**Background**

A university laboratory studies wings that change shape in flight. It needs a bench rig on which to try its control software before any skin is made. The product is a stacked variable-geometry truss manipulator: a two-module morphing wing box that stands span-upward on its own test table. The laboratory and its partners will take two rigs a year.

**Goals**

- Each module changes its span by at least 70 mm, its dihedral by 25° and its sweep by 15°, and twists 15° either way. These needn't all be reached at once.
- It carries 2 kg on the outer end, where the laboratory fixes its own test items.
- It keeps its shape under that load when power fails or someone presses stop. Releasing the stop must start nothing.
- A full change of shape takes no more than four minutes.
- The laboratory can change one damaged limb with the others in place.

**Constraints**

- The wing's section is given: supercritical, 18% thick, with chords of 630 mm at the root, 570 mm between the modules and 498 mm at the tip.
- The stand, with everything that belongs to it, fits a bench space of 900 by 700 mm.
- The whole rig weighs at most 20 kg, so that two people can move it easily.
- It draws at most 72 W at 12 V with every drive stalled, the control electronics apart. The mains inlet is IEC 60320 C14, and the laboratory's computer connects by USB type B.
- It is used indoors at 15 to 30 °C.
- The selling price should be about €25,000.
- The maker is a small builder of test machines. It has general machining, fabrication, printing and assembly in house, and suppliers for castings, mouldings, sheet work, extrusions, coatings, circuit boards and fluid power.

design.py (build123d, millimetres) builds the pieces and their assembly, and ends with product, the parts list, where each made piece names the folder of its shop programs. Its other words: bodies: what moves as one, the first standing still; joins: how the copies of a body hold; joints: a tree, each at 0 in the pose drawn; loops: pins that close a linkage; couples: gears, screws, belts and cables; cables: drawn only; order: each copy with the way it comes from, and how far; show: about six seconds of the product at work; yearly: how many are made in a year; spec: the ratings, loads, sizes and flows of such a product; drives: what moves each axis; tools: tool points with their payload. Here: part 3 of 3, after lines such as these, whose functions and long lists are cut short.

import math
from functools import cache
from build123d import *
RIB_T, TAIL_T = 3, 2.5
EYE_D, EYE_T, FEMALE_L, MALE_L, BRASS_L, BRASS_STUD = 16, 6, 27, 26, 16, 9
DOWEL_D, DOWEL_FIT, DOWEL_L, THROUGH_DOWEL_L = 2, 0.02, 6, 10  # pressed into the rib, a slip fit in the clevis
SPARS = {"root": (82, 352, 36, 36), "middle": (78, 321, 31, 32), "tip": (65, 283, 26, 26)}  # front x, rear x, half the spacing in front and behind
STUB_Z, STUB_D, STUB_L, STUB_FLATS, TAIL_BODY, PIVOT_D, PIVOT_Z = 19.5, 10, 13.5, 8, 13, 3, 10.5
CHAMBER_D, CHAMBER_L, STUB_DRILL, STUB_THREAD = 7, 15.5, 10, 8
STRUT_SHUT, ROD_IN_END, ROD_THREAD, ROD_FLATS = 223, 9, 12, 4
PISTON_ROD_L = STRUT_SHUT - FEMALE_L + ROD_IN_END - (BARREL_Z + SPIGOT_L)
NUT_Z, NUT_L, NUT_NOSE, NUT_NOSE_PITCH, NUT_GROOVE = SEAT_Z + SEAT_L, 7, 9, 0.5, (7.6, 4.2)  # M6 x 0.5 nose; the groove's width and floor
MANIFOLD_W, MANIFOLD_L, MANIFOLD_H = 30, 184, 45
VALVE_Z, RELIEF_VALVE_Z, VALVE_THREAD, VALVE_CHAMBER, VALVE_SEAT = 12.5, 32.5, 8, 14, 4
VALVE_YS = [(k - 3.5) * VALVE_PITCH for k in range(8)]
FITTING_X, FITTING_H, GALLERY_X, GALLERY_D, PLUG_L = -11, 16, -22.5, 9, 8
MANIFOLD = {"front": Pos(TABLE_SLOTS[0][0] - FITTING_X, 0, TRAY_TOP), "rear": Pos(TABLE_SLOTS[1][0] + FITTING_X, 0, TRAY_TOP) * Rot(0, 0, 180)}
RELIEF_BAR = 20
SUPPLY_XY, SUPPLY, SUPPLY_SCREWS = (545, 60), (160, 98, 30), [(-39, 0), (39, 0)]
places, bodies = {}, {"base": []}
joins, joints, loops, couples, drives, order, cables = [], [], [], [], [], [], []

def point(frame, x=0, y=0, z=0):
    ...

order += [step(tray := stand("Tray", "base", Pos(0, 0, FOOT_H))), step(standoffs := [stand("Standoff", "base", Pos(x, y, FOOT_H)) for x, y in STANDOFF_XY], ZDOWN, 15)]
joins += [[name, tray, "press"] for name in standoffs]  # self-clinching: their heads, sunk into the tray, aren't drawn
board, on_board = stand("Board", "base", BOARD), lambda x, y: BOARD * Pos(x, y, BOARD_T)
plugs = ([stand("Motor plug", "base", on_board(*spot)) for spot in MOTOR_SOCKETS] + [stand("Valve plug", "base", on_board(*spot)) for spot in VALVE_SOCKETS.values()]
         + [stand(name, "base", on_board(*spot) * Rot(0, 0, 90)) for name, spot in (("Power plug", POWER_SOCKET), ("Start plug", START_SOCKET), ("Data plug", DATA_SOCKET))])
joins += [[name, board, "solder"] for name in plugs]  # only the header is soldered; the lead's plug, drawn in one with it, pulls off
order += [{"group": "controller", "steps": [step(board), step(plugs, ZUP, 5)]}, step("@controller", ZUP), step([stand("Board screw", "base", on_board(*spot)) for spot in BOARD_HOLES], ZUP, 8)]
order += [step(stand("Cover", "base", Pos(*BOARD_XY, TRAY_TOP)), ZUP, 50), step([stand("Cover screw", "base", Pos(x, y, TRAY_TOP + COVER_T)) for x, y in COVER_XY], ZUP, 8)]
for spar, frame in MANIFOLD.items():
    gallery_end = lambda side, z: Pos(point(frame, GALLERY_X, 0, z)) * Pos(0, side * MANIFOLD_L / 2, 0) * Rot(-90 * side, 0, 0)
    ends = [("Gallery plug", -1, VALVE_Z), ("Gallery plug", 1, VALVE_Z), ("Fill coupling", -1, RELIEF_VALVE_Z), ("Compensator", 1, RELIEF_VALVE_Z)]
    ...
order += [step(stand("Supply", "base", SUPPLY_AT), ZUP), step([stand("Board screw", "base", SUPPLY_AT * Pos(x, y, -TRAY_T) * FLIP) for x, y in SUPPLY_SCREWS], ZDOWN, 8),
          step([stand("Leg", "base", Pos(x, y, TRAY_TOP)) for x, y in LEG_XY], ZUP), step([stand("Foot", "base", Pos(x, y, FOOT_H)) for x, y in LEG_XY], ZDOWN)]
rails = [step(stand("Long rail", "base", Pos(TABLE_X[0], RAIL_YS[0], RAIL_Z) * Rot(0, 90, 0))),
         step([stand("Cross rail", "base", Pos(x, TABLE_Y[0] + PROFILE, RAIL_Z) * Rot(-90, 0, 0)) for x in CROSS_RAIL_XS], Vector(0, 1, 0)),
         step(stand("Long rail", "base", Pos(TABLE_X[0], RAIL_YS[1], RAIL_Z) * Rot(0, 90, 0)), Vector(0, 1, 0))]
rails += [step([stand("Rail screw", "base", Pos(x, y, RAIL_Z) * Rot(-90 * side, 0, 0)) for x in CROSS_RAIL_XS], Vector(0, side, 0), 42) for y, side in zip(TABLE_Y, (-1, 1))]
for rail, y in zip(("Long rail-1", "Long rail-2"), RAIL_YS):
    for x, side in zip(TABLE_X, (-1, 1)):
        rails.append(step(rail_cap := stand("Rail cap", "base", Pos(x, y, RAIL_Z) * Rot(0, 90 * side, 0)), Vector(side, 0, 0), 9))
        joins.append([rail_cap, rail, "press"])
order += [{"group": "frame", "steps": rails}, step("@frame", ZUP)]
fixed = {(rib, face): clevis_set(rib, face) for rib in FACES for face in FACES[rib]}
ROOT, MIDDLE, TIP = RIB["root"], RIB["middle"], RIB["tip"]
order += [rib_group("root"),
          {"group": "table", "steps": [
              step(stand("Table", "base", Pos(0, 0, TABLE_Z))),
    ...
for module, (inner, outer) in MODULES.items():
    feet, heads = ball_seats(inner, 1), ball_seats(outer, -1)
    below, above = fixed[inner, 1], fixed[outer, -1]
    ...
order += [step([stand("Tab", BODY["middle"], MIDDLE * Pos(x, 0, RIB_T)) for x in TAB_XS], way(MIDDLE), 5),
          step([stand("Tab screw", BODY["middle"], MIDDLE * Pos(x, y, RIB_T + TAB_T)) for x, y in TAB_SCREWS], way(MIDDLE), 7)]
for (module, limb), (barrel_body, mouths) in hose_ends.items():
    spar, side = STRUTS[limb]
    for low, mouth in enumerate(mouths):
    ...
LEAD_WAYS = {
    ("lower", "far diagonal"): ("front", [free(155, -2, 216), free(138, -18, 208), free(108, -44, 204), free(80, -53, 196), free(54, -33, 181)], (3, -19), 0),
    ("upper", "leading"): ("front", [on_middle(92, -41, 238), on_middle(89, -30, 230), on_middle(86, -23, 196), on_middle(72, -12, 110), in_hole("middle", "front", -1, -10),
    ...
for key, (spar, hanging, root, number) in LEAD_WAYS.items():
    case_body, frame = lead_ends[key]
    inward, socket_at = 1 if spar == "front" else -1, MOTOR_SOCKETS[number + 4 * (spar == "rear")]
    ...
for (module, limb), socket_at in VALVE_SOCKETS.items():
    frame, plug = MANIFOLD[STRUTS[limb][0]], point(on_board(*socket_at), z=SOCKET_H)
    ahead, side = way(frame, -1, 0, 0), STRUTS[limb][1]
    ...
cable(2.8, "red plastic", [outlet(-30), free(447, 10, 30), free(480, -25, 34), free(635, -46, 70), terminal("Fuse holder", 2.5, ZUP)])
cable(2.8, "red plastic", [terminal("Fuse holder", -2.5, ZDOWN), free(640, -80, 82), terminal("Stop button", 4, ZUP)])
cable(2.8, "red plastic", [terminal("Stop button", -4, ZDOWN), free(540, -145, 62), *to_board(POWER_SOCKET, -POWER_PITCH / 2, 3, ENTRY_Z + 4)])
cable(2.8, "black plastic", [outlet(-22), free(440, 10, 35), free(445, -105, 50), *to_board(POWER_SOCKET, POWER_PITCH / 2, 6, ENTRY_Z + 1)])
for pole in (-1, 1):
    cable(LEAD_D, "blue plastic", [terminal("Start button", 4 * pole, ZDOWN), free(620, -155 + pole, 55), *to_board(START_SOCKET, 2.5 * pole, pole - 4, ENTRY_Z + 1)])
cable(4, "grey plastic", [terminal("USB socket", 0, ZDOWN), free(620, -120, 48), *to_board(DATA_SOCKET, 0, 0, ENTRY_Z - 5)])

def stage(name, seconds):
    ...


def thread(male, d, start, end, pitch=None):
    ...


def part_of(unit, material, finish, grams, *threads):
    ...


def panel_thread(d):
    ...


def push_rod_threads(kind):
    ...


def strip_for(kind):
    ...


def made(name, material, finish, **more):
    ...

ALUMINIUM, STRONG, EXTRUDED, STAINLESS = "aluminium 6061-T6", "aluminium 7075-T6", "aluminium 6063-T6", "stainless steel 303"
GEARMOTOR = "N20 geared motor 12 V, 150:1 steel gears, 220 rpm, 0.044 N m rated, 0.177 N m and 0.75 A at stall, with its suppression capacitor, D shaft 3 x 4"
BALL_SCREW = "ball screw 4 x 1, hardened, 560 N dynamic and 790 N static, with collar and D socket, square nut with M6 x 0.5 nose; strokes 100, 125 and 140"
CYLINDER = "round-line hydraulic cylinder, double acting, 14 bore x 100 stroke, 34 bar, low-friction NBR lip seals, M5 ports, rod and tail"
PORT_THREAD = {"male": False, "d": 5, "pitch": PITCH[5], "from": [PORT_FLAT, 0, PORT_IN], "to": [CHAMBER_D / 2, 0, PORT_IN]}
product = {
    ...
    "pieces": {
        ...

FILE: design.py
        **made("Upper push rod", ALUMINIUM, "aluminium", threads=push_rod_threads("upper")),
        "Gearmotor": part_of(GEARMOTOR, "steel", "zinc steel", 9.5),
        "Gearmotor shaft": part_of(GEARMOTOR, "steel", "steel", 0.4),
        "Thrust bearing": part_of("needle thrust bearing AXK 0414 with washer AS 0414", "steel", "steel", 1.8),
        "Diagonal ball screw": part_of(BALL_SCREW, "steel", "steel", 15),
        "Lower ball screw": part_of(BALL_SCREW, "steel", "steel", 14),
        "Upper ball screw": part_of(BALL_SCREW, "steel", "steel", 12),
        "Ball nut": part_of(BALL_SCREW, "steel", "steel", 6, thread(True, 6, NUT_L + NUT_NOSE, NUT_L, NUT_NOSE_PITCH)),
        "Diagonal potentiometer": strip_for("diagonal"),
        "Lower potentiometer": strip_for("lower"),
        "Upper potentiometer": strip_for("upper"),
        "Wiper": part_of("sprung wiper for a membrane potentiometer, 1 N", "acetal (POM)", "white plastic", 0.02),
        "Lid screw": {"bought": "ISO7045 M2x12", "finish": "blackened steel"},
        "Case screw": {"bought": "ISO7045 M2.5x20"},
        "Case nut": {"bought": "ISO4032 M2.5", "finish": "blackened steel"},
        "Barrel": part_of(CYLINDER, "stainless steel 304", "stainless steel", 44),
        "Tail cap": part_of(CYLINDER, ALUMINIUM, "aluminium", 10, PORT_THREAD, thread(False, 5, TAIL_BODY + STUB_L, TAIL_BODY + STUB_L - STUB_THREAD)),
        "Head cap": part_of(CYLINDER, ALUMINIUM, "aluminium", 14, PORT_THREAD),
        "Piston rod": part_of(CYLINDER, STAINLESS, "stainless steel", 26, thread(True, 5, PISTON_ROD_L, PISTON_ROD_L - ROD_THREAD)),
        "Case tie": {"bought": "cable tie 5 wide", "finish": "black plastic", "material": "PA6", "grams": 0.6},
        "Lead coupler": {"bought": "in-line plug and socket, keyed, 5 poles at 2.54, 3 A", "finish": "black plastic", "material": "PA6", "grams": 2},
        "Dowel": {"bought": f"ISO2338 {DOWEL_D}x{DOWEL_L}"},
        "Through dowel": {"bought": f"ISO2338 {DOWEL_D}x{THROUGH_DOWEL_L}"},
        "Female rod end": {"bought": "rod end M5 female, wide ball", "finish": "zinc steel", "material": "steel", "grams": 11, "threads": [thread(False, 5, FEMALE_L, FEMALE_L - 13)]},
        "Female ball": {"bought": "rod end M5 female, wide ball", "finish": "chrome", "material": "steel", "grams": 4},
        "Male rod end": {"bought": "rod end M5 male, wide ball", "finish": "zinc steel", "material": "steel", "grams": 8, "threads": [thread(True, 5, MALE_L, 10)]},
        "Male ball": {"bought": "rod end M5 male, wide ball", "finish": "chrome", "material": "steel", "grams": 4},
        "Brass rod end": {"bought": "rod end M5 male, brass housing, wide ball", "finish": "brass", "material": "brass", "grams": 10, "threads": [thread(True, 5, BRASS_L + BRASS_STUD, BRASS_L)]},
        "Brass ball": {"bought": "rod end M5 male, brass housing, wide ball", "finish": "chrome", "material": "steel", "grams": 4},
        "Jam nut": {"bought": "ISO4035 M5"},
        "Pin nut": {"bought": "ISO4035 M5"},
        "Elbow stud": {"bought": "push-in elbow M5 for 6 mm tube, for oil, vacuum to 25 bar", "finish": "chrome", "material": "brass", "grams": 2, "threads": [thread(True, 5, -3.5, 0)]},
        "Elbow": {"bought": "push-in elbow M5 for 6 mm tube, for oil, vacuum to 25 bar", "finish": "black plastic", "material": "PBT", "grams": 3},
        "Adapter screw": {"bought": "ISO7380 M3x10", "finish": "blackened steel"},
        "Clevis screw": {"bought": "ISO10642 M3x8"},
        "Through screw": {"bought": "ISO10642 M3x12"},
        "Tab screw": {"bought": "ISO7380 M3x5"},
        "Root edging": {"bought": "open rubber grommet for a 54 hole in 3 mm sheet", "finish": "black rubber", "material": "rubber", "grams": 6},
        "Middle edging": {"bought": "open rubber grommet for a 42 hole in 3 mm sheet", "finish": "black rubber", "material": "rubber", "grams": 5},
        "Root screw": {"bought": "ISO4762 M5x20", "finish": "zinc steel"},
        "Root washer": {"bought": "ISO7089 M5"},
        "Root nut": {"bought": "ISO7040 M5"},
        "Table screw": {"bought": "ISO10642 M6x45"},
        "Rail screw": {"bought": "ISO7380 M6x40"},
        "Foot": {"bought": "machine foot 25 with M6 stud", "finish": "black plastic", "material": "PA6", "grams": 10, "threads": [thread(True, 6, 15, 0)]},
        "Rail cap": {"bought": "end cap for 25 slotted profile", "finish": "black plastic", "material": "PA6", "grams": 2},
        "Standoff": {"bought": "STANDOFF M3x12"},
        "Board screw": {"bought": "ISO7380 M3x6"},
        "Manifold screw": {"bought": "ISO7380 M4x10"},
        "Gallery plug": {"bought": "taper pipe plug DIN 906 M10 x 1, coated with sealant", "finish": "zinc steel", "material": "steel", "grams": 4, "threads": [thread(True, 10, -PLUG_L, 0)]},
        "Valve": {"bought": "cartridge solenoid valve 2/2, normally closed, tight both ways, M8, with its NBR seals, 12 V 1 W, 34 bar", "finish": "black plastic", "material": "steel", "grams": 28, "threads": [thread(True, 8, -6, 0)]},
        "Fitting": {"bought": "push-in fitting M5 for 6 mm tube, for oil, vacuum to 25 bar", "finish": "chrome", "material": "brass", "grams": 5, "threads": [thread(True, 5, -4, 0)]},
        "Relief valve": {"bought": f"cartridge relief valve M8, with its NBR seals, set to {RELIEF_BAR} bar", "finish": "brass", "material": "brass", "grams": 10, "threads": [thread(True, 8, -6, 0)]},
        "Compensator": {"bought": "spring-loaded piston reservoir 20 ml, 0.5 to 1 bar, housing 25 bar, M10 x 1, with NBR seals", "finish": "aluminium", "material": ALUMINIUM, "grams": 65, "threads": [thread(True, 10, -PLUG_L, 0)]},
        "Fill coupling": {"bought": "self-sealing test coupling M10 x 1 with cap and NBR seal", "finish": "zinc steel", "material": "steel", "grams": 28, "threads": [thread(True, 10, -PLUG_L, 0)]},
        "Bleed screw": {"bought": "bleed screw M5 with NBR seal", "finish": "brass", "material": "brass", "grams": 3, "threads": [thread(True, 5, -4, 0)]},
        "Cover screw": {"bought": "ISO7380 M4x6"},
        "Start plug": {"bought": "JST XH header with keyed plug, 3 poles, 3 A", "finish": "white plastic", "material": "PA6", "grams": 0.7},
        "Data plug": {"bought": "JST XH header with keyed plug, 6 poles, 3 A", "finish": "white plastic", "material": "PA6", "grams": 1.2},
        "Motor plug": {"bought": "JST XH header with keyed plug, 5 poles, 3 A", "finish": "white plastic", "material": "PA6", "grams": 1},
        "Valve plug": {"bought": "JST XH header with keyed plug, 2 poles, 3 A", "finish": "white plastic", "material": "PA6", "grams": 0.5},
        "Power plug": {"bought": "JST VH header with keyed plug, 2 poles, 10 A", "finish": "white plastic", "material": "PA6", "grams": 1.5},
        "Supply": {"bought": "closed power supply 12 V 10 A with fused mains socket", "finish": "dark grey plastic", "material": "PC", "grams": 480, "threads": [{"male": False, "d": 3, "pitch": 0.5, "from": [x, y, 0], "to": [x, y, 5]} for x, y in SUPPLY_SCREWS]},
        "Stop button": {"bought": "latching emergency stop switch 22 mm, 10 A", "finish": "red plastic", "material": "PA6", "grams": 45, "threads": [panel_thread(22)]},
        "Start button": {"bought": "momentary push switch 22 mm with shroud, normally open, 3 A", "finish": "green plastic", "material": "PA6", "grams": 25, "threads": [panel_thread(22)]},
        "USB socket": {"bought": "USB type B panel socket 22 mm with serial bridge and six-core lead", "finish": "black plastic", "material": "PA6", "grams": 25, "threads": [panel_thread(22)]},
        "Fuse holder": {"bought": "panel fuse holder 12 mm with quick fuse 7.5 A", "finish": "black plastic", "material": "PA6", "grams": 8, "threads": [panel_thread(12)]},
        "Fuse nut": {"bought": "panel nut M12 x 1", "finish": "black plastic", "material": "PA6", "grams": 0.5, "threads": [{"male": False, "d": 12, "pitch": 1, "from": [0, 0, 0], "to": [0, 0, 4]}]},
        "Stop nut": {"bought": "panel nut M22 x 1", "finish": "black plastic", "material": "PA6", "grams": 2, "threads": [{"male": False, "d": 22, "pitch": 1, "from": [0, 0, 0], "to": [0, 0, 5]}]},
    },
    "bodies": bodies,
    "joins": joins,
    "joints": joints,
    "loops": loops,
    "couples": couples,
    "drives": drives,
    "tools": [{"on": "Tip rib-1", "at": point(TIP, sum(SPARS["tip"][:2]) / 2, 0, RIB_T), "payload_kg": 2}],
    "cables": cables,
    "order": order,
    "show": [stage("bent up", 0.8), stage("bent down", 1), stage("spanned", 0.7), stage("swept", 1.1), stage("spanned", 0.9), stage("bent down", 0.6), stage("bent up", 0.8), stage("home", 0.7)],
    "spec": {"grams": 19000, "volts": 12, "watts": 64,  # an estimate: 3.4 kg of truss, and the table with its valves and supply; all motors stalled and eight valves open, the most that the controller opens while motors run
             "loads": [{"in": "Barrel-1", "bar": RELIEF_BAR}],
             "flows": [{"of": "oil", "bar": RELIEF_BAR, "bore": 1.5, "in": point(MANIFOLD["front"], FITTING_X, VALVE_YS[0], MANIFOLD_H + 2), "out": point(MANIFOLD["front"], GALLERY_X, MANIFOLD_L / 2 + 20, RELIEF_VALVE_Z)}]},
}
